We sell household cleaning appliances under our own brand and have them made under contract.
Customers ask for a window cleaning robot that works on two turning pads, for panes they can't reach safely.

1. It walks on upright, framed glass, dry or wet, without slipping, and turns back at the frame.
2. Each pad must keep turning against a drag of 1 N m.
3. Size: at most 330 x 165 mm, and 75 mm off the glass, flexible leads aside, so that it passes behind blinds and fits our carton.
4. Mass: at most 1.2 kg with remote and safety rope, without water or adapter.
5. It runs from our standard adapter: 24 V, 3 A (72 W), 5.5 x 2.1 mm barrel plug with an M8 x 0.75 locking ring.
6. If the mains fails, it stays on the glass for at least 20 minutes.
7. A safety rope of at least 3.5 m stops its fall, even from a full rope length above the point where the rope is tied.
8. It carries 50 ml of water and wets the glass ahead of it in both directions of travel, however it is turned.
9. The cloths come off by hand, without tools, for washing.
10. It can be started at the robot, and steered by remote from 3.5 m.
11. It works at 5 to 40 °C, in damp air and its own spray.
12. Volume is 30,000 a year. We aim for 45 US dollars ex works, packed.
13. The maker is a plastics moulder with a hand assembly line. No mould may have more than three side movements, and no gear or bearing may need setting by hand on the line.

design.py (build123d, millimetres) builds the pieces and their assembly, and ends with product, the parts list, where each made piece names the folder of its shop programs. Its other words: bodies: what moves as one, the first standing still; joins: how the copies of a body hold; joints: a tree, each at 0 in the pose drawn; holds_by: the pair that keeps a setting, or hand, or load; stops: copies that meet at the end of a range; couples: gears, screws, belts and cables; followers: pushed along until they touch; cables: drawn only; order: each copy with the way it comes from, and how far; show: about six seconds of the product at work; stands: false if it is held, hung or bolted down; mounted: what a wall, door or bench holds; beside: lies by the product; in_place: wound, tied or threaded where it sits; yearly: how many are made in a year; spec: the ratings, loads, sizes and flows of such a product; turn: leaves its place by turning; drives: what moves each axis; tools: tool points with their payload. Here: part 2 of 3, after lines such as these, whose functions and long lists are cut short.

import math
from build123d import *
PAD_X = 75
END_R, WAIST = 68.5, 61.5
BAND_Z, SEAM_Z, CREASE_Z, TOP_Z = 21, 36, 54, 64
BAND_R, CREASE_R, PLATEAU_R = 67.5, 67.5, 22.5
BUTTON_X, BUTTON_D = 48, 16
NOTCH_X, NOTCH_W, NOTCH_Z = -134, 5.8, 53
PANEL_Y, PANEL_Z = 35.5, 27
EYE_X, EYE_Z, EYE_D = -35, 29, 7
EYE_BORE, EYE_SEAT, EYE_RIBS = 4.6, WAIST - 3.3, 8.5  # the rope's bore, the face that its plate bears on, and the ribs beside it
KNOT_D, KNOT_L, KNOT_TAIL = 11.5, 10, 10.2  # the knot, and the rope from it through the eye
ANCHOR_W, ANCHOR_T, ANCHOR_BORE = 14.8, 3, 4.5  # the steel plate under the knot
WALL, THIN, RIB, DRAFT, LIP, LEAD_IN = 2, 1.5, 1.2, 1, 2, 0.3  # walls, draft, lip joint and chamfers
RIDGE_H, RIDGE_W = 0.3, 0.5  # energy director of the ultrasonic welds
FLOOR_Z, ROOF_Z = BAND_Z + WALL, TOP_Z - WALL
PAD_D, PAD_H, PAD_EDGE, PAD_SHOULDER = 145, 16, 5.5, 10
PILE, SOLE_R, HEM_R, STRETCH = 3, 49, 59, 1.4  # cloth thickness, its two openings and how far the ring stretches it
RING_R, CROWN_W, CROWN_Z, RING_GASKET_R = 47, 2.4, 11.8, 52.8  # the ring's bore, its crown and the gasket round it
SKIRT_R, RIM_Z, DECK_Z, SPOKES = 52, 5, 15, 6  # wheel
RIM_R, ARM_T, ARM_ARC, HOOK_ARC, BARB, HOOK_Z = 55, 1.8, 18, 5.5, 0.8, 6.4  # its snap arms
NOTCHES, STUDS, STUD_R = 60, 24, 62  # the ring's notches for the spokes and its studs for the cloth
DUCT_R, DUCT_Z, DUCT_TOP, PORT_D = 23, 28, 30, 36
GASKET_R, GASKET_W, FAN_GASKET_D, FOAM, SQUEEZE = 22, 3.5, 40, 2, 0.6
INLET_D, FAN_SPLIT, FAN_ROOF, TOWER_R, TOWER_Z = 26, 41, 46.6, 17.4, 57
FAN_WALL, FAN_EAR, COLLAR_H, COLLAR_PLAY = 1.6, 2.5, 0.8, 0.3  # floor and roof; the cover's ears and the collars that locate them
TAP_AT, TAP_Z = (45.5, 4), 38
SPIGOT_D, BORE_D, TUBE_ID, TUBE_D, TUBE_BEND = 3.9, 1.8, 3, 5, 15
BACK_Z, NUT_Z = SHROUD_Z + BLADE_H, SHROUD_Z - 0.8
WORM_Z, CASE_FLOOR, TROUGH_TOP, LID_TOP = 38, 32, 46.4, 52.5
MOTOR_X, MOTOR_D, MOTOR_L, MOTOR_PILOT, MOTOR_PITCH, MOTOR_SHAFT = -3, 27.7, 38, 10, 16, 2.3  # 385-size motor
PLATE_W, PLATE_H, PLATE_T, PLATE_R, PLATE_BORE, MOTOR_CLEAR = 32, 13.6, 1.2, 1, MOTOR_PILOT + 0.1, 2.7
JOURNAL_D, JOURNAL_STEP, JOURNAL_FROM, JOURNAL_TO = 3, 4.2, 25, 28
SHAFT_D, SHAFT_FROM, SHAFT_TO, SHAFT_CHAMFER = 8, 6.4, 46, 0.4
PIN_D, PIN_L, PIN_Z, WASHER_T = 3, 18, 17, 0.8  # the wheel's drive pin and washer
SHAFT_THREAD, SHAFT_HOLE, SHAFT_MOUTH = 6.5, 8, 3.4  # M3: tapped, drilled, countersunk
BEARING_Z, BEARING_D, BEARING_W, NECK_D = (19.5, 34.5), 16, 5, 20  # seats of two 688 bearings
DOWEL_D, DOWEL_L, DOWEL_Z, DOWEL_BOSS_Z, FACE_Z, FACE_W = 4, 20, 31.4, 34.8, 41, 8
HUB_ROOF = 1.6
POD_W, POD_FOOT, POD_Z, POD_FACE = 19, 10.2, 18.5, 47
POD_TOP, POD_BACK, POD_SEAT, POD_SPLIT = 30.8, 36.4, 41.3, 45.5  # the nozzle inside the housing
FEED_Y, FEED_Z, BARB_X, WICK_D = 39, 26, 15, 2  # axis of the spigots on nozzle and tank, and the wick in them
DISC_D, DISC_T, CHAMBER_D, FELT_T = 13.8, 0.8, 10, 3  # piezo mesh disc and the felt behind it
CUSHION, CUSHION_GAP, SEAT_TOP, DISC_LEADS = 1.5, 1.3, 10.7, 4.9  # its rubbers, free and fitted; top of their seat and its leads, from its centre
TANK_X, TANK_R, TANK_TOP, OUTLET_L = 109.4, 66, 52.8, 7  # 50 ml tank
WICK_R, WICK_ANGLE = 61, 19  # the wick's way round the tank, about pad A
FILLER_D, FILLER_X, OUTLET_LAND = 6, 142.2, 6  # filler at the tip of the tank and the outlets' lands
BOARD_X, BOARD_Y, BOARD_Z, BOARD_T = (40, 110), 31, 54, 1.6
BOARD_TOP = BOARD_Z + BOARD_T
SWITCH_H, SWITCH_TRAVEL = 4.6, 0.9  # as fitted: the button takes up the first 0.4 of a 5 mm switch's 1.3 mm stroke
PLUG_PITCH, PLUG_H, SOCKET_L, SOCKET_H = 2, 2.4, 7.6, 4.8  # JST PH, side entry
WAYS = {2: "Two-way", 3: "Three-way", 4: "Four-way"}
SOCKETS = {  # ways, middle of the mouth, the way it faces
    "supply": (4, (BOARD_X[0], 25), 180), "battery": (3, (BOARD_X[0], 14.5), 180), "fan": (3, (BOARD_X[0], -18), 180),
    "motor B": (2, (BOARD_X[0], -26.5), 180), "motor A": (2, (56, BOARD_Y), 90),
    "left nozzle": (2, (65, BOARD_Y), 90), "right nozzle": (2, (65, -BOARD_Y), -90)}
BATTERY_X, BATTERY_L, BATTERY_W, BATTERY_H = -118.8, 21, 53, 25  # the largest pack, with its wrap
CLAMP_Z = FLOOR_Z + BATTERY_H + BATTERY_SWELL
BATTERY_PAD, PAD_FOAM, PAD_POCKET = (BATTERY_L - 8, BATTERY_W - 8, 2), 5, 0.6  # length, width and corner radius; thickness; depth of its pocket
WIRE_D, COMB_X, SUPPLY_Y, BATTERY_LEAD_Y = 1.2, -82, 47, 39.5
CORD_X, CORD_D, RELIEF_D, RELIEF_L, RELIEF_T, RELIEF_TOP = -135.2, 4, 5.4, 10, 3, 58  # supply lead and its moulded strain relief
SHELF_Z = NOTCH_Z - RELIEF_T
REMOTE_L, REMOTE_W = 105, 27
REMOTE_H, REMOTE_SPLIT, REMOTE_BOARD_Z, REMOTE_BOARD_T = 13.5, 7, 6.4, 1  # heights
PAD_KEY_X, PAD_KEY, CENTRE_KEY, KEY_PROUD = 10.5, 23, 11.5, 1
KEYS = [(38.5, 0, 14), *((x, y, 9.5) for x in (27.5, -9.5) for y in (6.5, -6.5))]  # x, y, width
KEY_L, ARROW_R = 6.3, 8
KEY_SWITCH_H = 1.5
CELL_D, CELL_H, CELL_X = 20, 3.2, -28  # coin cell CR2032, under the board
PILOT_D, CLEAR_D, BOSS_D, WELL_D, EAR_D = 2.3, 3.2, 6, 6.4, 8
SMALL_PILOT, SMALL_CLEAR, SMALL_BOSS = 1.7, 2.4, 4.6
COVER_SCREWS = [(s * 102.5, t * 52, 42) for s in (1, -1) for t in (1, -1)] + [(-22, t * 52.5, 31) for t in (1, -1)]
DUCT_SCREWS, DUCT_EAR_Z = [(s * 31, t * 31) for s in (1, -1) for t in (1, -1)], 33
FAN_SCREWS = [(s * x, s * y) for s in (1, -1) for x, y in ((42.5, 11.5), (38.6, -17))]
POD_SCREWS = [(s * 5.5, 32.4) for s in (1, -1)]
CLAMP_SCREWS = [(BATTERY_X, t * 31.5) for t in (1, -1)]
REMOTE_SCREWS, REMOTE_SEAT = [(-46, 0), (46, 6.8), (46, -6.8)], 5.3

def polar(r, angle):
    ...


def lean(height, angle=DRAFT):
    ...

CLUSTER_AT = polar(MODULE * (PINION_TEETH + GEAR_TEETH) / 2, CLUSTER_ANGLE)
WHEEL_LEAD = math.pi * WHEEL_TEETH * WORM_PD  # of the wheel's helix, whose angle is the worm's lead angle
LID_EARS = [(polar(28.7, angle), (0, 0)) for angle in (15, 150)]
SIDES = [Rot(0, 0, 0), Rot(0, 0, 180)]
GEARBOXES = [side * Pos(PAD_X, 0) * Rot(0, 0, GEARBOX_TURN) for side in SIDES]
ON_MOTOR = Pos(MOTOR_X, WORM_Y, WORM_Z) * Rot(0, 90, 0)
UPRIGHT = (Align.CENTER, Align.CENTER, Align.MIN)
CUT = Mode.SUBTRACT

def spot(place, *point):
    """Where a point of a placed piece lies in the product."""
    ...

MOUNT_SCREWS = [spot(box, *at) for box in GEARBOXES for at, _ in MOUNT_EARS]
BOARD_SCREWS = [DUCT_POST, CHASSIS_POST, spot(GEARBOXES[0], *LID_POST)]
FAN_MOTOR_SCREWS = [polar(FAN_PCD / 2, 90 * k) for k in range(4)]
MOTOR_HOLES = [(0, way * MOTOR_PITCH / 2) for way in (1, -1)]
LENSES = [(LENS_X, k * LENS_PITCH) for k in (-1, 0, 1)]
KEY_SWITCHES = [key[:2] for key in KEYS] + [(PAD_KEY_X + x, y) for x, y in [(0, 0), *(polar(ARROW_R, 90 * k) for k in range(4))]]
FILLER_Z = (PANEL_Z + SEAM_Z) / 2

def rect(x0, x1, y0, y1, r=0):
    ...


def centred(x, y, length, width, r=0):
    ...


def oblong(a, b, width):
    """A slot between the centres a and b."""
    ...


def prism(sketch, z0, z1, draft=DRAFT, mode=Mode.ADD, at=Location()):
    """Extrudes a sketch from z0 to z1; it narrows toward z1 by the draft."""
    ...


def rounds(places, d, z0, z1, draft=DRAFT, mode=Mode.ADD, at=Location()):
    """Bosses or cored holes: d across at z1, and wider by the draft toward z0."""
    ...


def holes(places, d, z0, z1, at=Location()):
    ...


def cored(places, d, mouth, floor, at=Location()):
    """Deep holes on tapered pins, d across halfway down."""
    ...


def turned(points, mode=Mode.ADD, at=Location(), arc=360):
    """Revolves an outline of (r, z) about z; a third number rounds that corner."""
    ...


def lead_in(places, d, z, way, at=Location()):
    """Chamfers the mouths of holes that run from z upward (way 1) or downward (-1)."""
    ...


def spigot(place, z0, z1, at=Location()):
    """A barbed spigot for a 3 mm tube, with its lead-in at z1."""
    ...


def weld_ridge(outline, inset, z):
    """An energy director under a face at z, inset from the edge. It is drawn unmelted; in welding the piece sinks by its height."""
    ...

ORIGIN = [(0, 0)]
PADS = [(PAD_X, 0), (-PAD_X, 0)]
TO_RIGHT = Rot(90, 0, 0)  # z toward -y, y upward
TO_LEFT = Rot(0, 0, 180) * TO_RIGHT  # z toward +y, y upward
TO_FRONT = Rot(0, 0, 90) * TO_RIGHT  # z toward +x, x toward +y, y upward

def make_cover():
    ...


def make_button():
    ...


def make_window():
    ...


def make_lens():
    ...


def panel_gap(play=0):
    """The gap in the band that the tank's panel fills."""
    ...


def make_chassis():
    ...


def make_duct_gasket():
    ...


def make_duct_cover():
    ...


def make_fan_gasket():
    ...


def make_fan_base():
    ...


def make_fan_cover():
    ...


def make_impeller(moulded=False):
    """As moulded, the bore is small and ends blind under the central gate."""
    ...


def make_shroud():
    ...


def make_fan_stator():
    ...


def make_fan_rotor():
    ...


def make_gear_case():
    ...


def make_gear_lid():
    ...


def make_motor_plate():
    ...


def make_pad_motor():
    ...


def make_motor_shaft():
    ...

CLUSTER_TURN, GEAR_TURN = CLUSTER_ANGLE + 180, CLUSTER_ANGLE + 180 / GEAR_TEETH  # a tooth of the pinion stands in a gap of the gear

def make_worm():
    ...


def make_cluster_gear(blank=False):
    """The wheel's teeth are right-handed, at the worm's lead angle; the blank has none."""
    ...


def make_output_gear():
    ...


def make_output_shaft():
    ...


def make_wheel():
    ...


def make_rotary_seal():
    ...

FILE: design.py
def make_cloth_ring():
    outer, edge, bore, top = PAD_D / 2 - PILE + STRETCH, PAD_EDGE - PILE, RIM_R + 1, PAD_H - PILE
    with BuildPart() as ring:
        turned([(RING_R, PILE), (outer, PILE, edge), (outer, top, PAD_SHOULDER - PILE), (RING_R, top)])
        turned([(bore + 1.8, RIM_Z), (outer - 2.3, RIM_Z, 1.5), (outer - 2.2, top - 3.5), (outer, top - 3.5), (outer, top), (bore + 1.7, top)], CUT)
        # Bore with the snap bead
        bead = HOOK_Z + 0.7 + BARB
        turned([(0, RIM_Z), (bore, RIM_Z), (bore, bead - BARB), (bore - BARB, bead), (bore - BARB, bead + 0.5), (bore, bead + 2.8), (bore + 0.1, top), (0, top)], CUT)
        for k in range(2 * SPOKES):
            prism(rect(bore + 1, outer - 1.8, -RIB / 2, RIB / 2), RIM_Z - 0.5, top - 3.5, at=Rot(0, 0, k * 180 / SPOKES))
        # A crown of notches takes the drive from the wheel's spokes; its crests are pointed, so the ring goes on at any angle
        half, flare = THIN / 2 + 0.1, 2.2
        turned([(RING_R, RIM_Z), (RING_R + CROWN_W, RIM_Z), (RING_R + CROWN_W - 0.1, CROWN_Z), (RING_R + 0.1, CROWN_Z)])
        with BuildSketch(Plane.YZ.offset(RING_R - 1)):
            side = [(half - 0.07, HOOK_Z), (half, CROWN_Z - flare), (half + lean(flare, 40), CROWN_Z)]
            Polygon(*side, *[(-y, z) for y, z in reversed(side)], align=None)
        gap = extrude(amount=4, mode=Mode.PRIVATE)
        with PolarLocations(0, NOTCHES):
            add(gap, mode=CUT)
        # Studs under the sole pass it on to the cloth
        rounds([polar(STUD_R, (k + 0.5) * 360 / STUDS) for k in range(STUDS)], 1, PILE, PILE - 0.8, 20)
    return ring.part


RING_GASKET_BORE = 2 * (RING_R + CROWN_W) - 0.4


def make_ring_gasket():
    with BuildPart() as gasket:
        rounds(ORIGIN, 2 * RING_GASKET_R, 0, FOAM, 0)
        holes(ORIGIN, RING_GASKET_BORE, 0, FOAM)
    return gasket.part


def cloth_half(face, opening, r):
    """A dish of pile cloth, from its flat face round an edge of radius r to the seam at the pad's widest."""
    outer, way = PAD_D / 2, math.copysign(1, PAD_EDGE - face)
    with BuildPart() as cloth:  # the pile's loops are drawn as an even layer
        turned([(opening, face), (outer, face, r), (outer, face + way * PAD_H), (opening, face + way * PAD_H)])
        turned([(0, face + way * PILE), (outer - PILE, face + way * PILE, r - PILE), (outer - PILE, face + way * PAD_H), (0, face + way * PAD_H)], CUT)
        split(bisect_by=Plane.XY.offset(PAD_EDGE), keep=Keep.BOTTOM if way > 0 else Keep.TOP)
    return cloth.part


def make_cloth():
    return cloth_half(0, SOLE_R, PAD_EDGE)


def make_cloth_hem():
    return cloth_half(PAD_H, HEM_R, PAD_SHOULDER)


def make_binding():
    inner, cuff = RING_R - 1.2, RIM_Z + 0.8
    with BuildPart() as binding:  # it covers the sole's cut edge and turns up into the ring's bore
        turned([(inner, 0, 1), (SOLE_R, 0), (SOLE_R, PILE), (RING_R, PILE), (RING_R, cuff), (inner, cuff)])
    return binding.part


def make_elastic():
    inner = RIM_R + 1.4
    with BuildPart() as elastic:  # it is folded over the hem's edge, and draws the cloth tight on the ring
        turned([(inner, PAD_H - PILE, 1), (HEM_R, PAD_H - PILE), (HEM_R, PAD_H), (inner, PAD_H, 1)])
    return elastic.part


# Tank and nozzles

def tank_outline(inset=0):
    with BuildSketch() as sketch:
        with Locations((PAD_X, 0)):
            Circle(TANK_R - inset)
        add(rect(TANK_X + inset, 2 * PAD_X, -END_R, END_R), mode=Mode.INTERSECT)
        fillet(sketch.vertices().group_by(Axis.X)[0], 4.5 - inset)
    return sketch.sketch


def outlets():
    return [Pos(TANK_X, way * FEED_Y, FEED_Z) * Rot(0, -90, 0) for way in (1, -1)]


def make_tank_base():
    with BuildPart() as tank:
        # Panel that shows the water level through the band
        turned([(0, PANEL_Z + 0.1), (BAND_R + 0.25, PANEL_Z + 0.1), (END_R - 0.05, SEAM_Z - 0.1), (0, SEAM_Z - 0.1)], at=Pos(PAD_X, 0))
        add(panel_gap(0.15), mode=Mode.INTERSECT)
        prism(rect(FILLER_X, FILLER_X + 5, -20, 20), SEAM_Z, PANEL_Z, 0, CUT)  # flat under the filler plug
        # The tank behind it, with its filler, two outlets and two pegs that keep the wick at the wall
        prism(tank_outline(), SEAM_Z, FLOOR_Z, 2)
        for outlet in outlets():
            spigot((0, 0), -1, OUTLET_L, outlet)
        for way in (1, -1):  # a land over each outlet lets the mould draw off upward
            with BuildSketch(Plane.XZ.offset(way * FEED_Y)):
                Polygon((TANK_X - 0.2, FEED_Z), (TANK_X + 1, FEED_Z), (TANK_X + 1, SEAM_Z - 0.1), (TANK_X, SEAM_Z - 0.1), align=None)
            extrude(amount=OUTLET_LAND / 2, both=True)
        prism(tank_outline(THIN), SEAM_Z, FLOOR_Z + THIN, 2, CUT)
        rounds([spot(Pos(PAD_X, 0), *polar(WICK_R - 2.6, way * WICK_ANGLE)) for way in (1, -1)], 2, FLOOR_Z + THIN, FEED_Z + 4)
        for outlet in outlets():
            cored(ORIGIN, BORE_D, OUTLET_L, -3, outlet)
        holes(ORIGIN, FILLER_D, FILLER_X - 5, FILLER_X, Pos(0, 0, FILLER_Z) * TO_FRONT)
    return tank.part


def make_tank_top():
    flange, step = SEAM_Z + RIDGE_H, THIN + 0.1
    with BuildPart() as tank:
        prism(tank_outline(step), flange, TANK_TOP)
        fillet(tank.edges().group_by(Axis.Z)[-1], 2)
        # The horn bears on the flange, straight over the ridge; the tongue locates it and keeps the melt out
        prism(tank_outline(), flange, flange + THIN, 0)
        add(weld_ridge(tank_outline, THIN / 2, flange))
        prism(tank_outline(step), flange, SEAM_Z - 1, 2)
        prism(tank_outline(step + RIB), SEAM_Z - 1, TANK_TOP - RIB, mode=CUT)
    return tank.part


def make_filler_plug():
    r = FILLER_D / 2 + 0.3
    with BuildPart() as plug:
        prism(oblong((-2, 0), (5, 0), FILLER_D + 2), 0, 1.2, 0)  # flange with a nail tab
        turned([(0, 0), (r, 0), (r, -3.3), (r + 0.3, -3.8), (r - 0.7, -5.3), (0, -5.3)])
        # The pinhole lets air in; surface tension in it holds back 48 mm of water
        rounds(ORIGIN, 3.2, -5.3, 0.4, mode=CUT)
        holes(ORIGIN, 0.6, 0, 1.2)
    return plug.part


ON_POD = Pos(0, 0, POD_Z) * TO_LEFT
DISC_AT, FELT_AT = POD_SEAT + CUSHION_GAP, FEED_Y + WICK_D / 2 - 0.1
POD_RIM = POD_SPLIT - RIDGE_H


def seat_corners(inset=0):
    """x, y and radius at the corners of the gasket's seat, which is round below and reaches up over the feed."""
    r, top = DISC_D / 2 + 0.2 - inset, SEAT_TOP - inset
    return [(-r, -r, r), (r, -r, r), (r, top, 3), (-r, top, 3)]


def seat_outline(inset=0):
    r, top, corner = seat_corners(inset)[2]
    with BuildSketch() as sketch:
        with BuildLine():
            FilletPolyline((r, 0), (r, top), (-r, top), (-r, 0), radius=corner)
            ThreePointArc((-r, 0), (0, -r), (r, 0))
        make_face()
    return sketch.sketch


def pod_rooms():
    """The gasket's seat, the felt's chamber, and the channel in which the wick comes down behind it."""
    with BuildPart() as rooms:
        loft([ON_POD * Pos(0, 0, z) * seat_outline(-lean(z - POD_SEAT, 0.6)) for z in (POD_SEAT, POD_RIM)], ruled=True)
        rounds(ORIGIN, CHAMBER_D, FELT_AT, POD_SEAT, 0, at=ON_POD)
        prism(centred(0, 2.7, WICK_D + 0.4, 12.4, 0.5), POD_SEAT, FEED_Y - WICK_D / 2 - 0.2, at=ON_POD)
    return rooms.part


def pod_feed(way):
    """Along the spigot, which points to +x (way 1) or -x."""
    return Pos(0, FEED_Y, FEED_Z) * Rot(0, way * 90, 0)


def make_nozzle_body(way):
    plan = rect(-POD_W / 2, POD_W / 2, POD_BACK, POD_SPLIT + 1)
    with BuildPart() as body:
        prism(plan, FEED_Z, POD_FOOT, 0.6)
        prism(plan, FEED_Z, POD_TOP, 0.6)
        across = body.edges().group_by(Axis.Z)
        fillet((across[0] + across[-1]).filter_by(Axis.Y), 4.5)
        prism(rect(-POD_W, POD_W, POD_RIM, POD_FACE), 0, POD_TOP, 0, CUT)
        # Ear, hose spigot and feed
        prism(rect(-POD_W / 2 + 1, POD_W / 2 - 1, POD_SCREWS[0][1] - 3, POD_BACK + 1, 1), FEED_Z, FEED_Z + WALL, 0)
        holes(POD_SCREWS, SMALL_CLEAR, FEED_Z, FEED_Z + WALL)
        spigot((0, 0), POD_W / 2 - 1.5, BARB_X, pod_feed(way))
        add(pod_rooms(), mode=CUT)
        cored(ORIGIN, BORE_D, BARB_X, 0, pod_feed(way))
    return body.part


def make_left_nozzle_body():
    return make_nozzle_body(1)


def make_right_nozzle_body():
    return make_nozzle_body(-1)


def cap_outline(inset=0):
    half = POD_W / 2 - 0.1 - inset
    return rect(-half, half, POD_FOOT - POD_Z + inset, POD_TOP - POD_Z - inset, 4.5 - inset)


def make_nozzle_cap():
    thick, reach = POD_FACE - POD_SPLIT, POD_SPLIT - DISC_AT - DISC_T - CUSHION_GAP
    with BuildPart() as cap:
        prism(cap_outline(), 0, thick, 0)
        # Weld ridge, a spigot that presses the O-ring, and a block that presses the gasket over the feed; none touches the disc
        add(weld_ridge(cap_outline, 0.6, 0))
        prism(seat_outline(0.1), 0, -reach, 0)
        with BuildSketch(mode=Mode.PRIVATE) as block:
            add(rect(-4, 4, 4, SEAT_TOP - 0.2))
            Circle(DISC_D / 2 + 0.2, mode=CUT)
        prism(block.sketch, -reach, DISC_AT - POD_SPLIT, 0)
        turned([(0, -reach), (3.4, -reach), (3.4, 0), (2.3, 0), (2.3, 0.5), (3, thick), (0, thick)], CUT)
        prism(oblong((-0.5, DISC_LEADS), (0.5, DISC_LEADS), 1.2), -reach, thick, 0, CUT)  # way out for the disc's leads
    return cap.part


def make_disc_gasket():
    with BuildPart() as gasket:
        prism(seat_outline(0.1), 0, CUSHION, 0)
        holes(ORIGIN, CHAMBER_D, 0, CUSHION)
    return gasket.part


FELT_D = CHAMBER_D - 0.4


def make_felt():
    with BuildPart() as felt:
        rounds(ORIGIN, FELT_D, 0, FELT_T, 0)
    return felt.part


def make_mist_disc():
    with BuildPart() as disc:
        rounds(ORIGIN, DISC_D, 0, DISC_T, 0)
        holes(ORIGIN, 6, 0.15, DISC_T)
        holes([(0, 0), *(polar(1, 60 * k) for k in range(6))], 0.6, 0, DISC_T)  # the mesh's micro-holes
    return disc.part


TUBE_CORNERS = {  # the left tube goes round pad A's motor; the right one is straight
    1: [(23.3, FEED_Y, FEED_Z), (36.3, 58.3, FEED_Z), (75, 58.3, FEED_Z), (90.5, FEED_Y, FEED_Z)], -1: []}


def make_water_tube(way):
    start, end = (POD_W / 2 + 0.5, way * FEED_Y, FEED_Z), (TANK_X - 1, way * FEED_Y, FEED_Z)
    with BuildPart() as tube:
        with BuildLine() as path:
            FilletPolyline(start, *TUBE_CORNERS[way], end, radius=TUBE_BEND) if TUBE_CORNERS[way] else Line(start, end)
        with BuildSketch(Plane(start, z_dir=(1, 0, 0))):
            Circle(TUBE_D / 2)
            Circle(TUBE_ID / 2, mode=CUT)
        sweep(path=path.wire())
    return tube.part


def make_wick():
    """One cord from felt to felt, through both tubes and round the tank's wall: it lies in the water however the robot turns, and needs no bleed."""
    entry = math.degrees(math.asin(FEED_Y / WICK_R))
    in_tank = [spot(Pos(PAD_X, 0), *polar(WICK_R, angle), FEED_Z) for angle in (entry, WICK_ANGLE, 0, -WICK_ANGLE, -entry)]
    start, end = ((0, way * FEED_Y, POD_Z - 3) for way in (1, -1))
    corners = [(0, FEED_Y, FEED_Z), *TUBE_CORNERS[1], *in_tank, (0, -FEED_Y, FEED_Z)]
    with BuildPart() as wick:
        with BuildLine() as path:
            FilletPolyline(start, *corners, end, radius=[RIB, *[TUBE_BEND] * 4, *[5] * 5, RIB])
        with BuildSketch(Plane(start)):
            Circle(WICK_D / 2)
        sweep(path=path.wire())
    return wick.part


# Electrics

SENSOR_H = 3.5


def make_pressure_tube():
    with BuildPart() as tube:
        rounds(ORIGIN, TUBE_D, DUCT_TOP + 1, BOARD_Z - SENSOR_H - 0.5, 0)
        holes(ORIGIN, TUBE_ID, DUCT_TOP, BOARD_Z)
    return tube.part


def make_pressure_sensor():
    with BuildPart() as sensor:
        prism(centred(0, 0, 7, 7), 0, -SENSOR_H, 0)
        rounds(ORIGIN, TUBE_ID + 0.3, -SENSOR_H, -SENSOR_H - 6, 0)
        holes(ORIGIN, 1.2, -SENSOR_H - 6, -SENSOR_H)
    return sensor.part


def board_corners():
    """The main board's outline, with a tab for the screw in the gear lid."""
    (x0, x1), (x, y) = BOARD_X, BOARD_SCREWS[-1]
    return [(x0, -BOARD_Y), (x1, -BOARD_Y), (x1, BOARD_Y), (x + 6, y + 4.5), (x - 6, y + 4.5), (x - 14, BOARD_Y), (x0, BOARD_Y)]


def make_main_board():
    with BuildPart() as board:
        with BuildSketch():
            Polygon(*board_corners(), align=None)
        extrude(amount=BOARD_T)
        holes(BOARD_SCREWS, CLEAR_D, 0, BOARD_T)
    return board.part


def make_switch():
    with BuildPart() as switch:
        prism(centred(0, 0, 6, 6), 0, SWITCH_H - SWITCH_TRAVEL, 0)
        holes(ORIGIN, 3.1, 2 - SWITCH_TRAVEL, SWITCH_H)
    return switch.part


def make_plunger():
    with BuildPart() as plunger:
        rounds(ORIGIN, 3, 2, SWITCH_H, 0)
    return plunger.part


def plug_nose(ways, mode, grip=0):
    """The part of a plug that enters its socket, with the key on top. The mouth is x = 0 and faces +x."""
    prism(centred(-2.5, 0, 5, ways * PLUG_PITCH + 0.4 + grip), 0.7, SOCKET_H - 0.8, 0, mode)
    prism(rect(-5, 0, -1, 1), SOCKET_H - 0.8, SOCKET_H - 0.3, 0, mode)


def make_socket(ways):
    with BuildPart() as socket:
        prism(centred(-SOCKET_L / 2, 0, SOCKET_L, ways * PLUG_PITCH + 1.9), 0, SOCKET_H, 0)
        plug_nose(ways, CUT)
    return socket.part


def make_plug(ways):
    with BuildPart() as plug:
        prism(centred(1, 0, 2, ways * PLUG_PITCH + 1.8), 0.3, SOCKET_H - 0.3, 0)
        plug_nose(ways, Mode.ADD, 0.06)
    return plug.part


def make_battery():
    with BuildPart() as battery:
        Box(BATTERY_L, BATTERY_W, BATTERY_H, align=UPRIGHT)
        fillet(battery.edges().filter_by(Axis.Y), 2)
    return battery.part


def make_battery_pad():
    with BuildPart() as pad:
        prism(centred(0, 0, *BATTERY_PAD), 0, PAD_FOAM, 0)
    return pad.part


def relief_seat():
    return centred(CORD_X, 0, RELIEF_D + 0.4, RELIEF_L + 1)


def make_battery_clamp():
    top, (length, width, r), seat = CLAMP_Z + WALL, BATTERY_PAD, relief_seat().bounding_box()
    inner, outer, half = seat.max.X, seat.min.X, seat.max.Y
    with BuildPart() as clamp:
        prism(centred(BATTERY_X, 0, BATTERY_L - 2, BATTERY_W, 4), CLAMP_Z, top, 0)
        prism(oblong(*CLAMP_SCREWS, EAR_D + 1), CLAMP_Z, top, 0)
        # A fork carries the strain relief's flange and keeps it from turning back; the lead drops through its slot
        prism(rect(inner, BATTERY_X, -half, half), CLAMP_Z, top - 0.3, 0)
        prism(rect(outer - RIB, inner + THIN, -half, half), SHELF_Z - WALL, CLAMP_Z, 0)
        prism(relief_seat(), SHELF_Z, CLAMP_Z, 0, CUT)
        prism(oblong((CORD_X, 0), (outer - 5, 0), CORD_D + 0.6), SHELF_Z - WALL, CLAMP_Z, 0, CUT)
        # Pocket for the foam pad, and ribs over it
        prism(centred(BATTERY_X, 0, length + 4, width + 4, r + 1), top, top + PAD_POCKET, 0)
        prism(centred(BATTERY_X, 0, length + 1, width + 1, r), CLAMP_Z, CLAMP_Z + PAD_POCKET, 0, CUT)
        for way in (1, -1):
            prism(centred(BATTERY_X + way * 3, 0, RIB, width), top + PAD_POCKET, top + 3)
        holes(CLAMP_SCREWS, CLEAR_D, CLAMP_Z, top)
    return clamp.part


def make_strain_relief():
    """Moulded on the supply lead. Its flange goes through the notch lengthwise and is turned across it, under the cover."""
    with BuildPart() as relief:
        prism(centred(0, 0, RELIEF_D, RELIEF_L, 1.5), SHELF_Z, NOTCH_Z, 0)
        rounds(ORIGIN, RELIEF_D - 0.6, NOTCH_Z, RELIEF_TOP, 0)
        for k in range(4):
            rounds(ORIGIN, RELIEF_D, RELIEF_TOP - 1.3 * k - 0.8, RELIEF_TOP - 1.3 * k, 0)
        holes(ORIGIN, CORD_D, SHELF_Z, RELIEF_TOP)
    return relief.part


INLINE_D, INLINE_L = 11, 34


def make_supply_socket():
    """For a 5.5 x 2.1 barrel plug, whose ring nut screws onto the M8 x 0.75 nose."""
    r, grip = INLINE_D / 2, INLINE_L - 6
    with BuildPart() as socket:
        turned([(0, 0), (3, 0), (r, 10), (r, grip, 0.5), (4, grip), (4, INLINE_L), (2.85, INLINE_L), (2.85, INLINE_L - 10), (1.05, INLINE_L - 10),
                (1.05, INLINE_L - 1), (0, INLINE_L - 1)])
    return socket.part


# Remote and rope

REMOTE_BOARD_TOP = REMOTE_BOARD_Z + REMOTE_BOARD_T
REMOTE_ROOF, BEAM_TOP = REMOTE_H - THIN, REMOTE_BOARD_TOP + 2.6


def remote_outline(inset=0):
    return centred(0, 0, REMOTE_L - 2 * inset, REMOTE_W - 2 * inset, max(2.5 - inset, 0.6))


def key_outlines(grow=0):
    keys = [centred(x, y, KEY_L + 2 * grow, width + 2 * grow, 2.5 + grow) for x, y, width in KEYS]
    return [*keys, centred(PAD_KEY_X, 0, PAD_KEY + 2 * grow, PAD_KEY + 2 * grow, 8 + grow)]


def beam_window():
    return rect(REMOTE_L / 2 - 3, REMOTE_L / 2 + 1, -3, 3)


def make_remote_top():
    with BuildPart() as top:
        prism(remote_outline(), REMOTE_SPLIT, REMOTE_H)
        fillet(top.edges().group_by(Axis.Z)[-1], 0.8)
        for key in key_outlines(0.2):
            prism(key, REMOTE_ROOF, REMOTE_H, 0, CUT)
        # Hollow, screw bosses and the infrared opening
        prism(remote_outline(THIN), REMOTE_SPLIT, REMOTE_ROOF, mode=CUT)
        rounds(REMOTE_SCREWS, SMALL_BOSS, REMOTE_ROOF, REMOTE_BOARD_TOP)
        holes(REMOTE_SCREWS, SMALL_PILOT, REMOTE_BOARD_TOP, REMOTE_ROOF + 0.3)
        prism(beam_window(), REMOTE_SPLIT, BEAM_TOP, mode=CUT)
    return top.part


def make_remote_base():
    with BuildPart() as base:
        prism(remote_outline(), REMOTE_SPLIT, 0)
        fillet(base.edges().group_by(Axis.Z)[0], 1.5)
        prism(remote_outline(THIN), REMOTE_SPLIT, THIN, mode=CUT)
        # Ribs carry the board; their horns locate the top
        for x in (-13, 4, 22, 36):
            prism(centred(x, 0, THIN, REMOTE_W - 2), THIN, REMOTE_BOARD_Z)
            for way in (1, -1):
                prism(centred(x, way * (REMOTE_W / 2 - THIN - 0.65), RIB, RIB), THIN, REMOTE_SPLIT + 1.5, 0.5)
        rounds(REMOTE_SCREWS, SMALL_BOSS + 2.6, THIN, REMOTE_BOARD_Z)
        rounds(REMOTE_SCREWS, SMALL_BOSS, 0, REMOTE_SEAT, mode=CUT)
        holes(REMOTE_SCREWS, SMALL_CLEAR, 0, REMOTE_BOARD_Z)
    return base.part


def make_keypad():
    mat, top = REMOTE_ROOF - 1, REMOTE_H + KEY_PROUD
    tail, nose, half = KEYS[-1][0] - 5.5, KEYS[0][0] + 4.8, REMOTE_W / 2 - THIN - 0.2
    with BuildPart() as keypad:
        prism(rect(tail, nose, -half, half, 2), mat, REMOTE_ROOF, 0)
        for key in key_outlines():
            prism(key, REMOTE_ROOF, top, 0)
        fillet(keypad.edges().group_by(Axis.Z)[-1], 0.6)
        ring = [centred(PAD_KEY_X, 0, CENTRE_KEY + gap, CENTRE_KEY + gap, 4 + gap / 2) for gap in (1.6, 0)]
        prism(ring[0] - ring[1], top - 1.2, top, 0, CUT)
        # Feet on the board, and a pip over each switch
        for x in (tail + 1, -4, 23, 33):
            prism(centred(x, 0, RIB, 18), mat, REMOTE_BOARD_TOP)
        rounds(KEY_SWITCHES, 2.4, mat, REMOTE_BOARD_TOP + KEY_SWITCH_H + 0.4)
    return keypad.part


def remote_board_corners():
    return [(s * (REMOTE_L / 2 - 2.5), t * (REMOTE_W / 2 - 2.8)) for s, t in ((-1, -1), (1, -1), (1, 1), (-1, 1))]


def make_remote_board():
    with BuildPart() as board:
        with BuildSketch():
            Polygon(*remote_board_corners(), align=None)
        extrude(amount=REMOTE_BOARD_T)
        holes(REMOTE_SCREWS, SMALL_CLEAR, 0, REMOTE_BOARD_T)
    return board.part


def make_coin_cell():
    with BuildPart() as cell:
        rounds(ORIGIN, CELL_D, 0, -CELL_H, 0)
    return cell.part


def make_cell_clip():
    with BuildPart() as clip:  # it presses the cell on the board; the cell slides in from the side
        prism(centred(0, 0, CELL_D + 1, 10), 0, -CELL_H - 0.4, 0)
        prism(centred(0, 0, CELL_D + 0.2, 11), 0, 0.02 - CELL_H, 0, CUT)
    return clip.part


ROPE_D, COIL_R = 4, 26  # 4 m of rope, coiled as packed


def make_rope():
    with BuildPart() as rope:  # its 25 turns are drawn as one ring
        with BuildSketch(Plane.XZ), Locations((COIL_R, 9.2)):
            Rectangle(14.4, 14.4)
            with GridLocations(3.6, 3.6, 5, 5):
                Circle(ROPE_D / 2)
        revolve(axis=Axis.Z)
    return rope.part


def make_knot():
    """The rope's end from the knot, behind z = 0, out through the eye."""
    with BuildPart() as knot:  # its turns are drawn as one lump
        turned([(0, -KNOT_L), (KNOT_D / 2, -KNOT_L, 4), (KNOT_D / 2, 0, 2), (ROPE_D / 2, 0), (ROPE_D / 2, KNOT_TAIL), (0, KNOT_TAIL)])
    return knot.part


def make_rope_plate():
    """It stands on the chassis's floor and reaches from rib to rib; z = 0 is the knot's side."""
    with BuildPart() as plate:
        prism(rect(-ANCHOR_W / 2, ANCHOR_W / 2, FLOOR_Z - EYE_Z, SEAM_Z + LIP - EYE_Z, PLATE_R), 0, ANCHOR_T, 0)
        holes(ORIGIN, ANCHOR_BORE, 0, ANCHOR_T)
        for z, way in ((0, 1), (ANCHOR_T, -1)):  # no sharp edge on the rope
            lead_in(ORIGIN, ANCHOR_BORE, z, way)
    return plate.part


def make_snap_hook():
    with BuildPart() as hook:  # its gate is drawn shut and in one with it
        with BuildLine() as path:
            FilletPolyline((0, -5.5), (45, -11), (45, 11), (0, 5.5), close=True, radius=5)
        with BuildSketch(Plane(path.wire() @ 0, z_dir=path.wire() % 0)):
            Circle(2.5)
        sweep(path=path.wire())
    return hook.part


# Standard parts

def make_screw(d, length, head_d, head_h, tapping=False):
    """A pan head screw with a cross recess; its head bears on z = 0."""
    point = (0.1 * d, 0.8 * d) if tapping else (0.38 * d, 0.12 * d)
    with BuildPart() as screw:
        turned([(0, -length), (point[0], -length), (d / 2, point[1] - length), (d / 2, 0), (head_d / 2, 0), (head_d / 2, head_h, 0.5 * head_h), (0, head_h)])
        for turn in (0, 90):
            prism(centred(0, 0, 0.55 * head_d, 0.25 * d), 0.45 * head_h, head_h, 0, CUT, Rot(0, 0, turn))
    return screw.part


def make_lock_nut():
    with BuildPart() as nut:
        with BuildSketch():
            RegularPolygon(2.75, 6, major_radius=False)
        extrude(amount=2.4)
        rounds(ORIGIN, 5.2, 2.4, 4, 0)
        holes(ORIGIN, 3, 0, 4)
    return nut.part


def make_race(inner, outer, width):
    with BuildPart() as race:
        rounds(ORIGIN, outer, 0, width, 0)
        holes(ORIGIN, inner, 0, width)
        chamfer(race.edges().filter_by(GeomType.CIRCLE), 0.15)
    return race.part


def make_washer(bore, d):
    with BuildPart() as washer:
        rounds(ORIGIN, d, 0, WASHER_T, 0)
        holes(ORIGIN, bore, 0, WASHER_T)
    return washer.part


def make_dowel(d, length):
    r, c = d / 2, d / 10
    with BuildPart() as dowel:
        turned([(0, 0), (r - c, 0), (r, c), (r, length - c), (r - c, length), (0, length)])
    return dowel.part


def make_o_ring(bore, cord):
    with BuildPart() as ring:
        Torus((bore + cord) / 2, cord / 2)
    return ring.part


# Places

ON_WINDOW = Pos(0, 0, 230) * Rot(0, -90, 0)
FLIP = Rot(180, 0, 0)


def on(*point):
    return ON_WINDOW * Pos(*point, *[0] * (3 - len(point)))


HALVES = [ON_WINDOW * side for side in SIDES]
BOXES = [ON_WINDOW * box for box in GEARBOXES]
MOTORS = [box * ON_MOTOR for box in BOXES]
PODS = [half * ON_POD for half in HALVES]
ON_SOCKET = {name: on(*at, BOARD_TOP) * Rot(0, 0, facing) for name, (_, at, facing) in SOCKETS.items()}
REMOTE = Pos(123, -35, 104) * Rot(0, 0, -30) * TO_RIGHT * Rot(0, 0, 135)
COIL = Pos(-35, -35, 0)
HOOK = COIL * Pos(6, 63, 2.5) * Rot(0, 0, 90)
KNOT = on(EYE_X, EYE_SEAT - ANCHOR_T, EYE_Z) * TO_LEFT
INLINE = Pos(-82, 22, INLINE_D / 2) * TO_LEFT


def sockets_of(ways):
    return [name for name in SOCKETS if SOCKETS[name][0] == ways]


if __name__ == "__main__":
    lens, wheel, seal, cloth_ring, cloth, hem = make_lens(), make_wheel(), make_rotary_seal(), make_cloth_ring(), make_cloth(), make_cloth_hem()
    gear_case, gear_lid, motor_plate, pad_motor, motor_shaft = make_gear_case(), make_gear_lid(), make_motor_plate(), make_pad_motor(), make_motor_shaft()
    worm, cluster, output_gear, output_shaft, dowel = make_worm(), make_cluster_gear(), make_output_gear(), make_output_shaft(), make_dowel(DOWEL_D, DOWEL_L)
    nozzle_cap, mist_disc, disc_gasket, felt = make_nozzle_cap(), make_mist_disc(), make_disc_gasket(), make_felt()
    ring_gasket, binding, elastic = make_ring_gasket(), make_binding(), make_elastic()
    drive_pin, wheel_washer = make_dowel(PIN_D, PIN_L), make_washer(3.2, 9)
    inner_race, outer_race = make_race(SHAFT_D, 10.6, BEARING_W), make_race(11, BEARING_D, BEARING_W)
    small_inner, small_outer = make_race(JOURNAL_D, 4.3, 3), make_race(4.7, 7, 3)
    neck_ring, disc_ring = make_o_ring(NECK_D, 1.5), make_o_ring(11, CUSHION)
    screw, fan_screw, mount_screw = (make_screw(2.9, length, 5.5, 2.4, True) for length in (9.5, 13, 16))
    small_screw, motor_screw = make_screw(2.2, 6.5, 4.2, 1.8, True), make_screw(2.5, 4, 5, 2.1)
    shaft_screw, stator_screw = make_screw(3, 6, 5.6, 2.4), make_screw(3, 5, 5.6, 2.4)
    socket, plug = {n: make_socket(n) for n in WAYS}, {n: make_plug(n) for n in WAYS}
    assembly = Compound(children=[
        ON_WINDOW * make_chassis(),  # Chassis
        ON_WINDOW * make_cover(),  # Cover
        on(BUTTON_X, 0) * make_button(),  # Button
        ON_WINDOW * make_window(),  # Dark window
        *[on(*at) * lens for at in LENSES[::2]],  # Lens
        on(*LENSES[1]) * lens,  # Red lens
        *[on(*at) * FLIP * screw for at in COVER_SCREWS],  # Cover screw

        on(0, 0, FLOOR_Z) * make_duct_gasket(),  # Duct gasket
        ON_WINDOW * make_duct_cover(),  # Duct cover
        *[on(*at, DUCT_EAR_Z) * screw for at in DUCT_SCREWS],  # Duct screw
        on(0, 0, DUCT_TOP) * make_fan_gasket(),  # Fan gasket
        ON_WINDOW * make_fan_base(),  # Fan base
        ON_WINDOW * make_fan_cover(),  # Fan cover
        ON_WINDOW * make_impeller(),  # Impeller
        ON_WINDOW * make_shroud(),  # Impeller shroud
        ON_WINDOW * make_fan_stator(),  # Fan stator
        ON_WINDOW * make_fan_rotor(),  # Fan rotor
        on(0, 0, NUT_Z) * FLIP * make_lock_nut(),  # Impeller nut
        *[on(*at, TOWER_Z + 1.8) * stator_screw for at in FAN_MOTOR_SCREWS],  # Stator screw
        *[on(*at, FAN_SPLIT + FAN_EAR) * fan_screw for at in FAN_SCREWS],  # Fan screw
        *[box * gear_case for box in BOXES],  # Gear case
        *[box * gear_lid for box in BOXES],  # Gear lid
        *[at * motor_plate for at in MOTORS],  # Motor plate
        *[at * pad_motor for at in MOTORS],  # Pad motor
        *[at * motor_shaft for at in MOTORS],  # Pad motor shaft
        *[at * Pos(*hole, PLATE_T) * motor_screw for at in MOTORS for hole in MOTOR_HOLES],  # Motor screw
        *[at * worm for at in MOTORS],  # Worm
        *[at * Pos(0, 0, JOURNAL_FROM) * small_inner for at in MOTORS],  # Worm bearing inner
        *[at * Pos(0, 0, JOURNAL_FROM) * small_outer for at in MOTORS],  # Worm bearing outer
        *[box * Pos(*CLUSTER_AT, DOWEL_Z) * dowel for box in BOXES],  # Dowel
        *[box * Pos(*CLUSTER_AT) * Rot(0, 0, CLUSTER_TURN) * cluster for box in BOXES],  # Cluster gear
        *[box * Rot(0, 0, GEAR_TURN) * output_gear for box in BOXES],  # Output gear
        *[box * output_shaft for box in BOXES],  # Output shaft
        *[box * Pos(0, 0, z) * inner_race for box in BOXES for z in BEARING_Z],  # Shaft bearing inner
        *[box * Pos(0, 0, z) * outer_race for box in BOXES for z in BEARING_Z],  # Shaft bearing outer
        *[box * Pos(0, 0, SHAFT_TO + HUB_ROOF) * shaft_screw for box in BOXES],  # Gear screw
        *[box * Pos(*at, WORM_Z + WALL) * screw for box in BOXES for at, _ in LID_EARS],  # Lid screw
        *[on(*at, WORM_Z + WALL) * mount_screw for at in MOUNT_SCREWS],  # Mount screw
        *[on(*at, DUCT_TOP - 0.6) * neck_ring for at in PADS],  # Neck O-ring
        *[box * wheel for box in BOXES],  # Wheel
        *[box * Pos(-PIN_L / 2, 0, PIN_Z) * TO_FRONT * drive_pin for box in BOXES],  # Drive pin
        *[box * Pos(0, 0, SHAFT_FROM - WASHER_T) * wheel_washer for box in BOXES],  # Wheel washer
        *[box * Pos(0, 0, SHAFT_FROM - WASHER_T) * FLIP * shaft_screw for box in BOXES],  # Wheel screw
        *[box * seal for box in BOXES],  # Rotary seal
        *[box * cloth_ring for box in BOXES],  # Cloth ring
        *[box * Pos(0, 0, RIM_Z) * ring_gasket for box in BOXES],  # Ring gasket
        *[box * cloth for box in BOXES],  # Cloth
        *[box * hem for box in BOXES],  # Cloth hem
        *[box * binding for box in BOXES],  # Sole binding
        *[box * elastic for box in BOXES],  # Hem elastic
        ON_WINDOW * make_tank_base(),  # Tank base
        ON_WINDOW * make_tank_top(),  # Tank top
        on(FILLER_X, 0, FILLER_Z) * TO_FRONT * make_filler_plug(),  # Filler plug
        HALVES[0] * make_left_nozzle_body(),  # Left nozzle body
        HALVES[1] * make_right_nozzle_body(),  # Right nozzle body
        *[at * Pos(0, 0, POD_SPLIT) * nozzle_cap for at in PODS],  # Nozzle cap
        *[at * Pos(0, 0, DISC_AT) * mist_disc for at in PODS],  # Mist disc
        *[at * Pos(0, 0, DISC_AT + DISC_T + CUSHION_GAP / 2) * disc_ring for at in PODS],  # Disc O-ring
        *[at * Pos(0, 0, POD_SEAT) * disc_gasket for at in PODS],  # Disc gasket
        *[at * Pos(0, 0, FELT_AT) * felt for at in PODS],  # Felt
        *[half * Pos(*at, FEED_Z + WALL) * small_screw for half in HALVES for at in POD_SCREWS],  # Nozzle screw
        ON_WINDOW * make_water_tube(1),  # Left water tube
        ON_WINDOW * make_water_tube(-1),  # Right water tube
        ON_WINDOW * make_wick(),  # Wick
        on(0, 0, BOARD_Z) * make_main_board(),  # Main board
        *[on(*at, BOARD_TOP) * screw for at in BOARD_SCREWS],  # Board screw
        on(BUTTON_X, 0, BOARD_TOP) * make_switch(),  # Switch
        on(BUTTON_X, 0, BOARD_TOP) * make_plunger(),  # Switch plunger
        on(*TAP_AT, BOARD_Z) * make_pressure_sensor(),  # Pressure sensor
        on(*TAP_AT) * make_pressure_tube(),  # Pressure tube
        *[ON_SOCKET[name] * socket[2] for name in sockets_of(2)],  # Two-way socket
        *[ON_SOCKET[name] * socket[3] for name in sockets_of(3)],  # Three-way socket
        *[ON_SOCKET[name] * socket[4] for name in sockets_of(4)],  # Four-way socket
        *[ON_SOCKET[name] * plug[2] for name in sockets_of(2)],  # Two-way plug
        *[ON_SOCKET[name] * plug[3] for name in sockets_of(3)],  # Three-way plug
        *[ON_SOCKET[name] * plug[4] for name in sockets_of(4)],  # Four-way plug
        on(BATTERY_X, 0, FLOOR_Z) * make_battery(),  # Battery
        on(BATTERY_X, 0, CLAMP_Z + PAD_POCKET - PAD_FOAM) * make_battery_pad(),  # Battery pad
        ON_WINDOW * make_battery_clamp(),  # Battery clamp
        *[on(*at, CLAMP_Z + WALL) * screw for at in CLAMP_SCREWS],  # Clamp screw
        on(CORD_X, 0) * make_strain_relief(),  # Strain relief
        INLINE * make_supply_socket(),  # Supply socket
        REMOTE * make_remote_base(),  # Remote base
        REMOTE * make_remote_top(),  # Remote top
        REMOTE * make_keypad(),  # Keypad
        REMOTE * Pos(0, 0, REMOTE_BOARD_Z) * make_remote_board(),  # Remote board
        REMOTE * Pos(CELL_X, 0, REMOTE_BOARD_Z) * make_cell_clip(),  # Cell clip
        REMOTE * Pos(CELL_X, 0, REMOTE_BOARD_Z) * make_coin_cell(),  # Coin cell
        *[REMOTE * Pos(*at, REMOTE_SEAT) * FLIP * small_screw for at in REMOTE_SCREWS],  # Remote screw
        KNOT * make_rope_plate(),  # Rope plate
        KNOT * make_knot(),  # Rope knot
        COIL * make_rope(),  # Safety rope
        HOOK * make_snap_hook(),  # Snap hook
    ])


# Wiring

def heading(place, *way):
    """Where a direction of a placed piece points in the product."""
    return list(Vector(spot(place, *way)) - place.position)


def lead(terminals, leaving, way, socket, colours, d=WIRE_D):
    """Wires side by side, from their terminals along the points of way to the plug in a socket."""
    wires, outward = [], Vector(heading(ON_WINDOW, 0, 0, 1))
    for k, colour in enumerate(colours):
        side = (len(colours) - 1) / 2 - k
        points = [Vector(terminals[k]), *(on(*point).position for point in way), Vector(spot(ON_SOCKET[socket], 2, side * PLUG_PITCH, PLUG_H))]
        through = [["body", list(points[0]), leaving]]
        for before, here, after in zip(points, points[1:], points[2:]):
            along = ((after - here).normalized() + (here - before).normalized()).normalized()
            through.append(["body", list(here + along.cross(outward).normalized() * side * (d + 0.1)), list(along)])
        wires.append({"d": d, "finish": f"{colour} plastic", "through": [*through, ["body", list(points[-1]), heading(ON_SOCKET[socket], -1, 0, 0)]]})
    return wires


def comb(y):
    return [(COMB_X + x, y, FLOOR_Z + 4) for x in (-7, 0, 7)]


def motor_lead(motor, way, socket):
    return lead([spot(motor, side * 8, 0, -MOTOR_L - 3) for side in (1, -1)], heading(motor, -0.7, -1, -0.7), way, socket, ("red", "black"))


def nozzle_lead(pod, way, socket):
    """The black wire ties the wetted mesh to ground, on pin 2; the red one drives the ceramic, from pin 1."""
    return lead([spot(pod, x, DISC_LEADS, DISC_AT + DISC_T) for x in (0.5, -0.5)], heading(pod, 0, 0, 1), way, socket, ("black", "red"), 0.8)


# Words for the lists below

OUT, IN = heading(ON_WINDOW, 0, 0, 1), heading(ON_WINDOW, 0, 0, -1)  # away from the glass, and toward it


def copies(*names):
    """Copy names from (piece, number, ...); a bare piece name stands for its only copy."""
    return [f"{name[0]}-{n}" for name in (name if isinstance(name, tuple) else (name, 1) for name in names) for n in name[1:]]


def each(piece, count):
    return (piece, *range(1, count + 1))


def put(names, way=OUT, travel=50):
    return {"put": names, "from": way, "travel": travel}


def made(name, material, finish, **more):
    return {name: {"folder": name.lower().replace(" ", "_"), "material": material, "finish": finish, **more}}


def bought(names, what, **more):
    return {name: {"bought": what, **more} for name in names.split(", ")}


def tapped(d, pitch, places, z0, z1):
    return [{"male": False, "d": d, "pitch": pitch, "from": [x, y, z0], "to": [x, y, z1]} for x, y in places]


def gearmotor_steps(n):
    along, pair = heading(MOTORS[n - 1], 0, 0, 1), (2 * n - 1, 2 * n)
    return [
        {"group": f"motor {n}", "steps": [
            {"put": copies(("Pad motor", n), ("Pad motor shaft", n))}, put([f"Motor plate-{n}"], along), put(copies(("Motor screw", *pair)), along),
            put([f"Worm-{n}"], along), put(copies(("Worm bearing inner", n), ("Worm bearing outer", n)), along)]},
        {"group": f"shaft {n}", "steps": [{"put": [f"Output shaft-{n}"]}, put([f"Drive pin-{n}"], heading(BOXES[n - 1], 1, 0, 0), 20)]},
        {"group": f"gearmotor {n}", "steps": [
            {"put": [f"Gear case-{n}"]},
            put(copies(("Shaft bearing inner", pair[0]), ("Shaft bearing outer", pair[0])), IN), put(copies(("Shaft bearing inner", pair[1]), ("Shaft bearing outer", pair[1]))),
            put([f"Dowel-{n}"]), put([f"@shaft {n}"], IN), put([f"@motor {n}"]),
            {**put([f"Cluster gear-{n}"], OUT, 25), "lead": WHEEL_LEAD, "at": spot(BOXES[n - 1], *CLUSTER_AT, FACE_Z)}, put([f"Output gear-{n}"]),
            # Both meshes and the dowel take 2 g of PTFE-thickened PAO grease, NLGI 2; the closed gearmotor is run in for two minutes
            put([f"Gear screw-{n}"]), put([f"Gear lid-{n}"]), put(copies(("Lid screw", *pair)))]},
        put([f"Neck O-ring-{n}"]), put([f"@gearmotor {n}"]), put(copies(("Mount screw", 3 * n - 2, 3 * n - 1, 3 * n)))]


NOZZLE_BODIES, WATER_TUBES = ([f"{side} {piece}-1" for side in ("Left", "Right")] for piece in ("nozzle body", "water tube"))


def nozzle_steps(n):
    """With the wick drawn into its channel, the nozzle is closed and welded."""
    out = heading(PODS[n - 1], 0, 0, 1)
    return [
        {"group": f"nozzle {n}", "steps": [
            {"put": [NOZZLE_BODIES[n - 1]]}, *[put([f"{piece}-{n}"], out, 20) for piece in ("Felt", "Disc gasket", "Mist disc", "Disc O-ring", "Nozzle cap")]]},
        put([f"@nozzle {n}"]), put(copies(("Nozzle screw", 2 * n - 1, 2 * n)))]


def pad_steps(n):
    return [
        {"group": f"wheel {n}", "steps": [{"put": [f"Wheel-{n}"]}, put([f"Rotary seal-{n}"])]},
        put([f"@wheel {n}"], IN), put([f"Wheel washer-{n}"], IN), put([f"Wheel screw-{n}"], IN),
        {"group": f"cloth {n}", "steps": [{"put": [f"Cloth-{n}"]}, put([f"Sole binding-{n}"]), put([f"Cloth hem-{n}"]), put([f"Hem elastic-{n}"])]},
        {"group": f"mop {n}", "steps": [{"put": [f"Cloth ring-{n}"]}, put([f"Ring gasket-{n}"]), {"put": [f"@cloth {n}"], "in_place": "opened"}]},
        put([f"@mop {n}"], IN)]


def socket_copy(name, what):
    ways = SOCKETS[name][0]
    return f"{WAYS[ways]} {what}-{sockets_of(ways).index(name) + 1}"


def pad_body(n):
    pieces = ("Wheel", "Wheel washer", "Wheel screw", "Rotary seal", "Cloth ring", "Ring gasket", "Cloth", "Cloth hem", "Sole binding", "Hem elastic",
              "Output shaft", "Drive pin", "Output gear", "Gear screw")
    return copies(*[(piece, n) for piece in pieces], ("Shaft bearing inner", 2 * n - 1, 2 * n))


BOTH = ((1, "A"), (2, "B"))
PAD_MOTOR = "brushed DC motor, 385 size, 24 V 14 W, 21 mN m at 6300 rpm and 0.9 A, 70 mN m stalled, knurled shaft"
FAN_MOTOR = "brushless outrunner motor 28 mm, 4 poles, 1800 rpm/V, 12 to 24 V 28 W, two ball bearings, M3 shaft end"
SWITCH = "long-travel tactile switch 6 x 6 x 5, 1.3 mm stroke, 2.5 N, with its own spring"

product = {
    "name": "Twin-pad window cleaning robot",
    "yearly": 30000,
    "pieces": {
        **made("Chassis", "ABS", "black plastic"),
        **made("Cover", "ABS", "#f6f6fa plastic"),
        **made("Button", "ABS", "black plastic"),
        **made("Dark window", "PC", "black plastic"),
        **made("Lens", "PC", "#9a9da3 plastic"),
        **made("Red lens", "PC", "#f0405c plastic", folder="lens"),
        **made("Duct gasket", "foam", "dark grey foam"),
        **made("Duct cover", "ABS", "grey plastic"),
        **made("Fan gasket", "foam", "dark grey foam"),
        **made("Fan base", "PA6-GF30", "dark grey plastic"),
        **made("Fan cover", "PA6-GF30", "dark grey plastic"),
        **made("Impeller", "PA6-GF30", "black plastic"),
        **made("Impeller shroud", "PA6-GF30", "black plastic"),
        **made("Gear case", "PA6-GF30", "#c9c4b4 plastic"),
        **made("Gear lid", "PA6-GF30", "#c9c4b4 plastic"),
        **made("Motor plate", "galvanised steel DX51D", "zinc steel"),
        **made("Worm", "brass C360", "brass"),
        **made("Cluster gear", "acetal (POM)", "white plastic"),
        **made("Output gear", "PA6", "#e8dfc4 plastic"),
        **made("Output shaft", "stainless steel 303", "stainless steel",
               threads=tapped(3, 0.5, ORIGIN, SHAFT_FROM, SHAFT_FROM + SHAFT_THREAD) + tapped(3, 0.5, ORIGIN, SHAFT_TO, SHAFT_TO - SHAFT_THREAD)),
        **made("Wheel", "ABS", "black plastic"),
        **made("Rotary seal", "silicone", "light grey rubber"),
        **made("Cloth ring", "PP", "dark grey plastic"),
        **made("Ring gasket", "foam", "dark grey foam"),
        **made("Cloth", "fabric", "#8e8c89 fabric"),
        **made("Cloth hem", "fabric", "#8e8c89 fabric"),
        **made("Tank base", "ABS", "#8f9bb0 plastic"),
        **made("Tank top", "ABS", "#8f9bb0 plastic"),
        **made("Filler plug", "silicone", "#8f9bb0 rubber"),
        **made("Left nozzle body", "ABS", "black plastic"),
        **made("Right nozzle body", "ABS", "black plastic"),
        **made("Disc gasket", "silicone", "#dfe6ea rubber"),
        **made("Felt", "felt", "white felt"),
        **made("Nozzle cap", "ABS", "dark grey plastic"),
        **made("Main board", "FR4", "green plastic"),
        **made("Battery pad", "foam", "dark grey foam"),
        **made("Battery clamp", "ABS", "grey plastic"),
        **made("Remote base", "ABS", "dark grey plastic"),
        **made("Remote top", "ABS", "#e6eaf3 plastic"),
        **made("Keypad", "silicone", "black rubber"),
        **made("Remote board", "FR4", "green plastic"),
        **bought("Fan stator", FAN_MOTOR, material="steel", finish="copper", grams=22, threads=tapped(3, 0.5, FAN_MOTOR_SCREWS, TOWER_Z, TOWER_Z - 3.6)),
        **bought("Fan rotor", FAN_MOTOR, material="steel", finish="blackened steel", grams=13,
                 threads=[{"male": True, "d": 3, "pitch": 0.5, "from": [0, 0, NUT_Z + 0.4], "to": [0, 0, NUT_Z - 5]}]),
        **bought("Impeller nut", "ISO10511 M3"),
        **bought("Pad motor", PAD_MOTOR, material="steel", finish="zinc steel", grams=68, threads=tapped(2.5, 0.45, MOTOR_HOLES, 0, -4)),
        **bought("Pad motor shaft", PAD_MOTOR, material="steel", finish="steel", grams=1.8),
        **bought("Shaft bearing inner, Shaft bearing outer", "BEARING 688"),
        **bought("Worm bearing inner, Worm bearing outer", "BEARING 683"),
        **bought("Dowel", "ISO2338 4x20"),
        **bought("Drive pin", "ISO2338 3x18", material="stainless steel 304"),
        **bought("Wheel washer", "large washer ISO 7093 M3, 3.2 x 9 x 0.8", material="stainless steel 304", finish="stainless steel", grams=0.35),
        **bought("Rope plate", "stainless steel plate 14.8 x 15 x 3, cut to drawing, with a 4.5 hole chamfered on both sides", material="stainless steel 304",
                 finish="stainless steel", grams=4.8),
        **bought("Sole binding", "polyester binding tape 16 mm, folded, 300 long", material="fabric", finish="#8e8c89 fabric", grams=0.8),
        **bought("Hem elastic", "fold-over elastic 15 mm, 300 long, stretched to 360", material="fabric", finish="#8e8c89 fabric", grams=1.2),
        **bought("Neck O-ring", "ORING 20x1.5"),
        **bought("Disc O-ring", "ORING 11x1.5", material="silicone"),
        **bought("Mist disc", "piezo mesh atomiser disc 13.8 mm, 110 kHz 1.5 W", material="stainless steel 304", finish="stainless steel", grams=0.5),
        **bought("Left water tube", "silicone tube 3 x 5, 113 long", material="silicone", finish="#dfe6ea rubber", grams=1.7, tube=TUBE_D),
        **bought("Right water tube", "silicone tube 3 x 5, 98 long", material="silicone", finish="#dfe6ea rubber", grams=1.4, tube=TUBE_D),
        **bought("Wick", "polyester wick cord 2 mm, 362 long, 300 mm of capillary rise", material="fabric", finish="white fabric", grams=0.5),
        **bought("Pressure tube", "silicone tube 3 x 5, 19 long", material="silicone", finish="#dfe6ea rubber", grams=0.3, tube=TUBE_D),
        **bought("Pressure sensor", "gauge pressure sensor XGZP6859D, -10 to 0 kPa, 3.3 V", material="PPS", finish="black plastic", grams=0.4),
        **bought("Switch", SWITCH, material="PA6", finish="steel", grams=0.2),
        **bought("Switch plunger", SWITCH, material="PA6", finish="black plastic", grams=0.05),
        **{name: piece for n, word in WAYS.items() for name, piece in (
            bought(f"{word} socket", f"connector JST S{n}B-PH-K, 2 A a contact", material="PA6", finish="#efe9d8 plastic", grams=0.1 * n)
            | bought(f"{word} plug", f"connector plug JST PHR-{n}, keyed", material="PA6", finish="white plastic", grams=0.1 * n)).items()},
        **bought("Battery", "lithium polymer battery 4S 14.8 V 650 mAh, 602050 cells, 5C, with balancing protection board and thermistor", finish="#2f6fc0 plastic", grams=62),
        **bought("Strain relief", "moulded strain relief grommet of the supply lead, 4 x AWG 24 in a 4 mm jacket", material="TPE", finish="grey rubber", grams=0.3),
        **bought("Supply socket", "in-line DC socket 5.5 x 2.1 with screw lock, 24 V 5 A, moulded on the supply lead", material="PVC", finish="black plastic", grams=6),
        **bought("Safety rope", "braided nylon rope 4 mm x 4 m, 1500 N", material="nylon rope", finish="black fabric", grams=36),
        **bought("Rope knot", "figure-eight stopper knot in the end of the 4 mm nylon rope", material="nylon rope", finish="black fabric", grams=0.8),
        **bought("Snap hook", "snap hook 5 x 50", material="steel", finish="zinc steel", grams=17),
        **bought("Cell clip", "surface-mounted retainer clip for a CR2032 coin cell", material="steel", finish="steel", grams=0.9),
        **bought("Coin cell", "lithium coin cell CR2032, 3 V", material="steel", finish="stainless steel", grams=3),
        **bought("Cover screw", "TAPPING 2.9x9.5", material="stainless steel 304"),
        **bought("Duct screw, Lid screw, Board screw, Clamp screw", "TAPPING 2.9x9.5"),
        **bought("Fan screw", "TAPPING 2.9x13"),
        **bought("Mount screw", "TAPPING 2.9x16"),
        **bought("Nozzle screw, Remote screw", "TAPPING 2.2x6.5", material="stainless steel 304"),
        **bought("Gear screw, Wheel screw", "ISO7045 M3x6", material="stainless steel 304"),
        **bought("Stator screw", "ISO7045 M3x5"),
        **bought("Motor screw", "ISO7045 M2.5x4"),
    },
    "bodies": {
        "pad A": pad_body(1),
        "body": copies(
            "Chassis", "Cover", "Dark window", each("Lens", 2), "Red lens", each("Cover screw", 6), "Duct gasket", "Duct cover", each("Duct screw", 4),
            "Fan gasket", "Fan base", "Fan cover", "Fan stator", each("Stator screw", 4), each("Fan screw", 4), each("Mount screw", 6),
            *[each(piece, 2) for piece in ("Gear case", "Gear lid", "Motor plate", "Pad motor", "Worm bearing outer", "Dowel", "Neck O-ring",
                                           "Nozzle cap", "Mist disc", "Disc O-ring", "Disc gasket", "Felt")],
            *[each(piece, 4) for piece in ("Motor screw", "Shaft bearing outer", "Lid screw", "Nozzle screw")],
            "Tank base", "Tank top", "Filler plug", "Wick", "Main board", each("Board screw", 3), "Switch", "Pressure sensor", "Pressure tube",
            "Battery", "Battery pad", "Battery clamp", each("Clamp screw", 2), "Strain relief", "Rope plate", "Rope knot",
        ) + NOZZLE_BODIES + WATER_TUBES + [socket_copy(name, what) for name in SOCKETS for what in ("socket", "plug")],
        "pad B": pad_body(2),
        "impeller": copies("Impeller", "Impeller shroud", "Fan rotor", "Impeller nut"),
        **{f"cluster {pad}": [f"Cluster gear-{n}"] for n, pad in BOTH},
        **{f"worm {pad}": copies(("Worm", n), ("Pad motor shaft", n), ("Worm bearing inner", n)) for n, pad in BOTH},
        "button": ["Button-1"],
        "plunger": ["Switch plunger-1"],
    },
    # Welds are ultrasonic; worms and output gears are pressed on knurls.
    "joins": [
        ["Dark window-1", "Cover-1", "glue"],
        ["Battery pad-1", "Battery clamp-1", "glue"],
        *[[lens_copy, "Cover-1", "glue"] for lens_copy in copies(each("Lens", 2), "Red lens")],
        ["Impeller shroud-1", "Impeller-1", "weld"],
        ["Impeller-1", "Fan rotor-1", "press"],
        ["Tank top-1", "Tank base-1", "weld"],
        ["Filler plug-1", "Tank base-1", "press"],
        ["Cell clip-1", "Remote board-1", "solder"],
        ["Coin cell-1", "Cell clip-1", "press"],
        *[[tube, other, "press"] for tube, nozzle in zip(WATER_TUBES, NOZZLE_BODIES) for other in ("Tank base-1", nozzle)],
        *[[f"Nozzle cap-{n}", nozzle, "weld"] for n, nozzle in enumerate(NOZZLE_BODIES, 1)],
        *[["Pressure tube-1", other, "press"] for other in ("Duct cover-1", "Pressure sensor-1")],
        *[[f"{a}-{n}", f"{b}-{n}", how] for n in (1, 2) for a, b, how in (
            ("Worm", "Pad motor shaft", "press"), ("Worm bearing inner", "Worm", "glue"), ("Dowel", "Gear case", "press"), ("Output gear", "Output shaft", "press"),
            ("Drive pin", "Output shaft", "press"), ("Rotary seal", "Wheel", "press"), ("Cloth ring", "Wheel", "snap"), ("Ring gasket", "Cloth ring", "press"),
            ("Cloth hem", "Cloth", "sew"), ("Sole binding", "Cloth", "sew"), ("Hem elastic", "Cloth hem", "sew"))],
        *[[f"{a}-{k}", f"{b}-{(k + 1) // 2}", how] for k in range(1, 5) for a, b, how in (
            ("Shaft bearing inner", "Output shaft", "glue"), ("Shaft bearing outer", "Gear case", "press"), ("Motor screw", "Pad motor", "glue"))],
        *[[f"{screw}-{n}", f"Output shaft-{n}", "glue"] for n in (1, 2) for screw in ("Wheel screw", "Gear screw")],
        *[[screw, "Fan stator-1", "glue"] for screw in copies(each("Stator screw", 4))],
        *[[part, "Main board-1", "solder"] for part in ("Switch-1", "Pressure sensor-1", *(socket_copy(name, "socket") for name in SOCKETS))],
        *[[socket_copy(name, "plug"), socket_copy(name, "socket"), "press"] for name in SOCKETS],
    ],
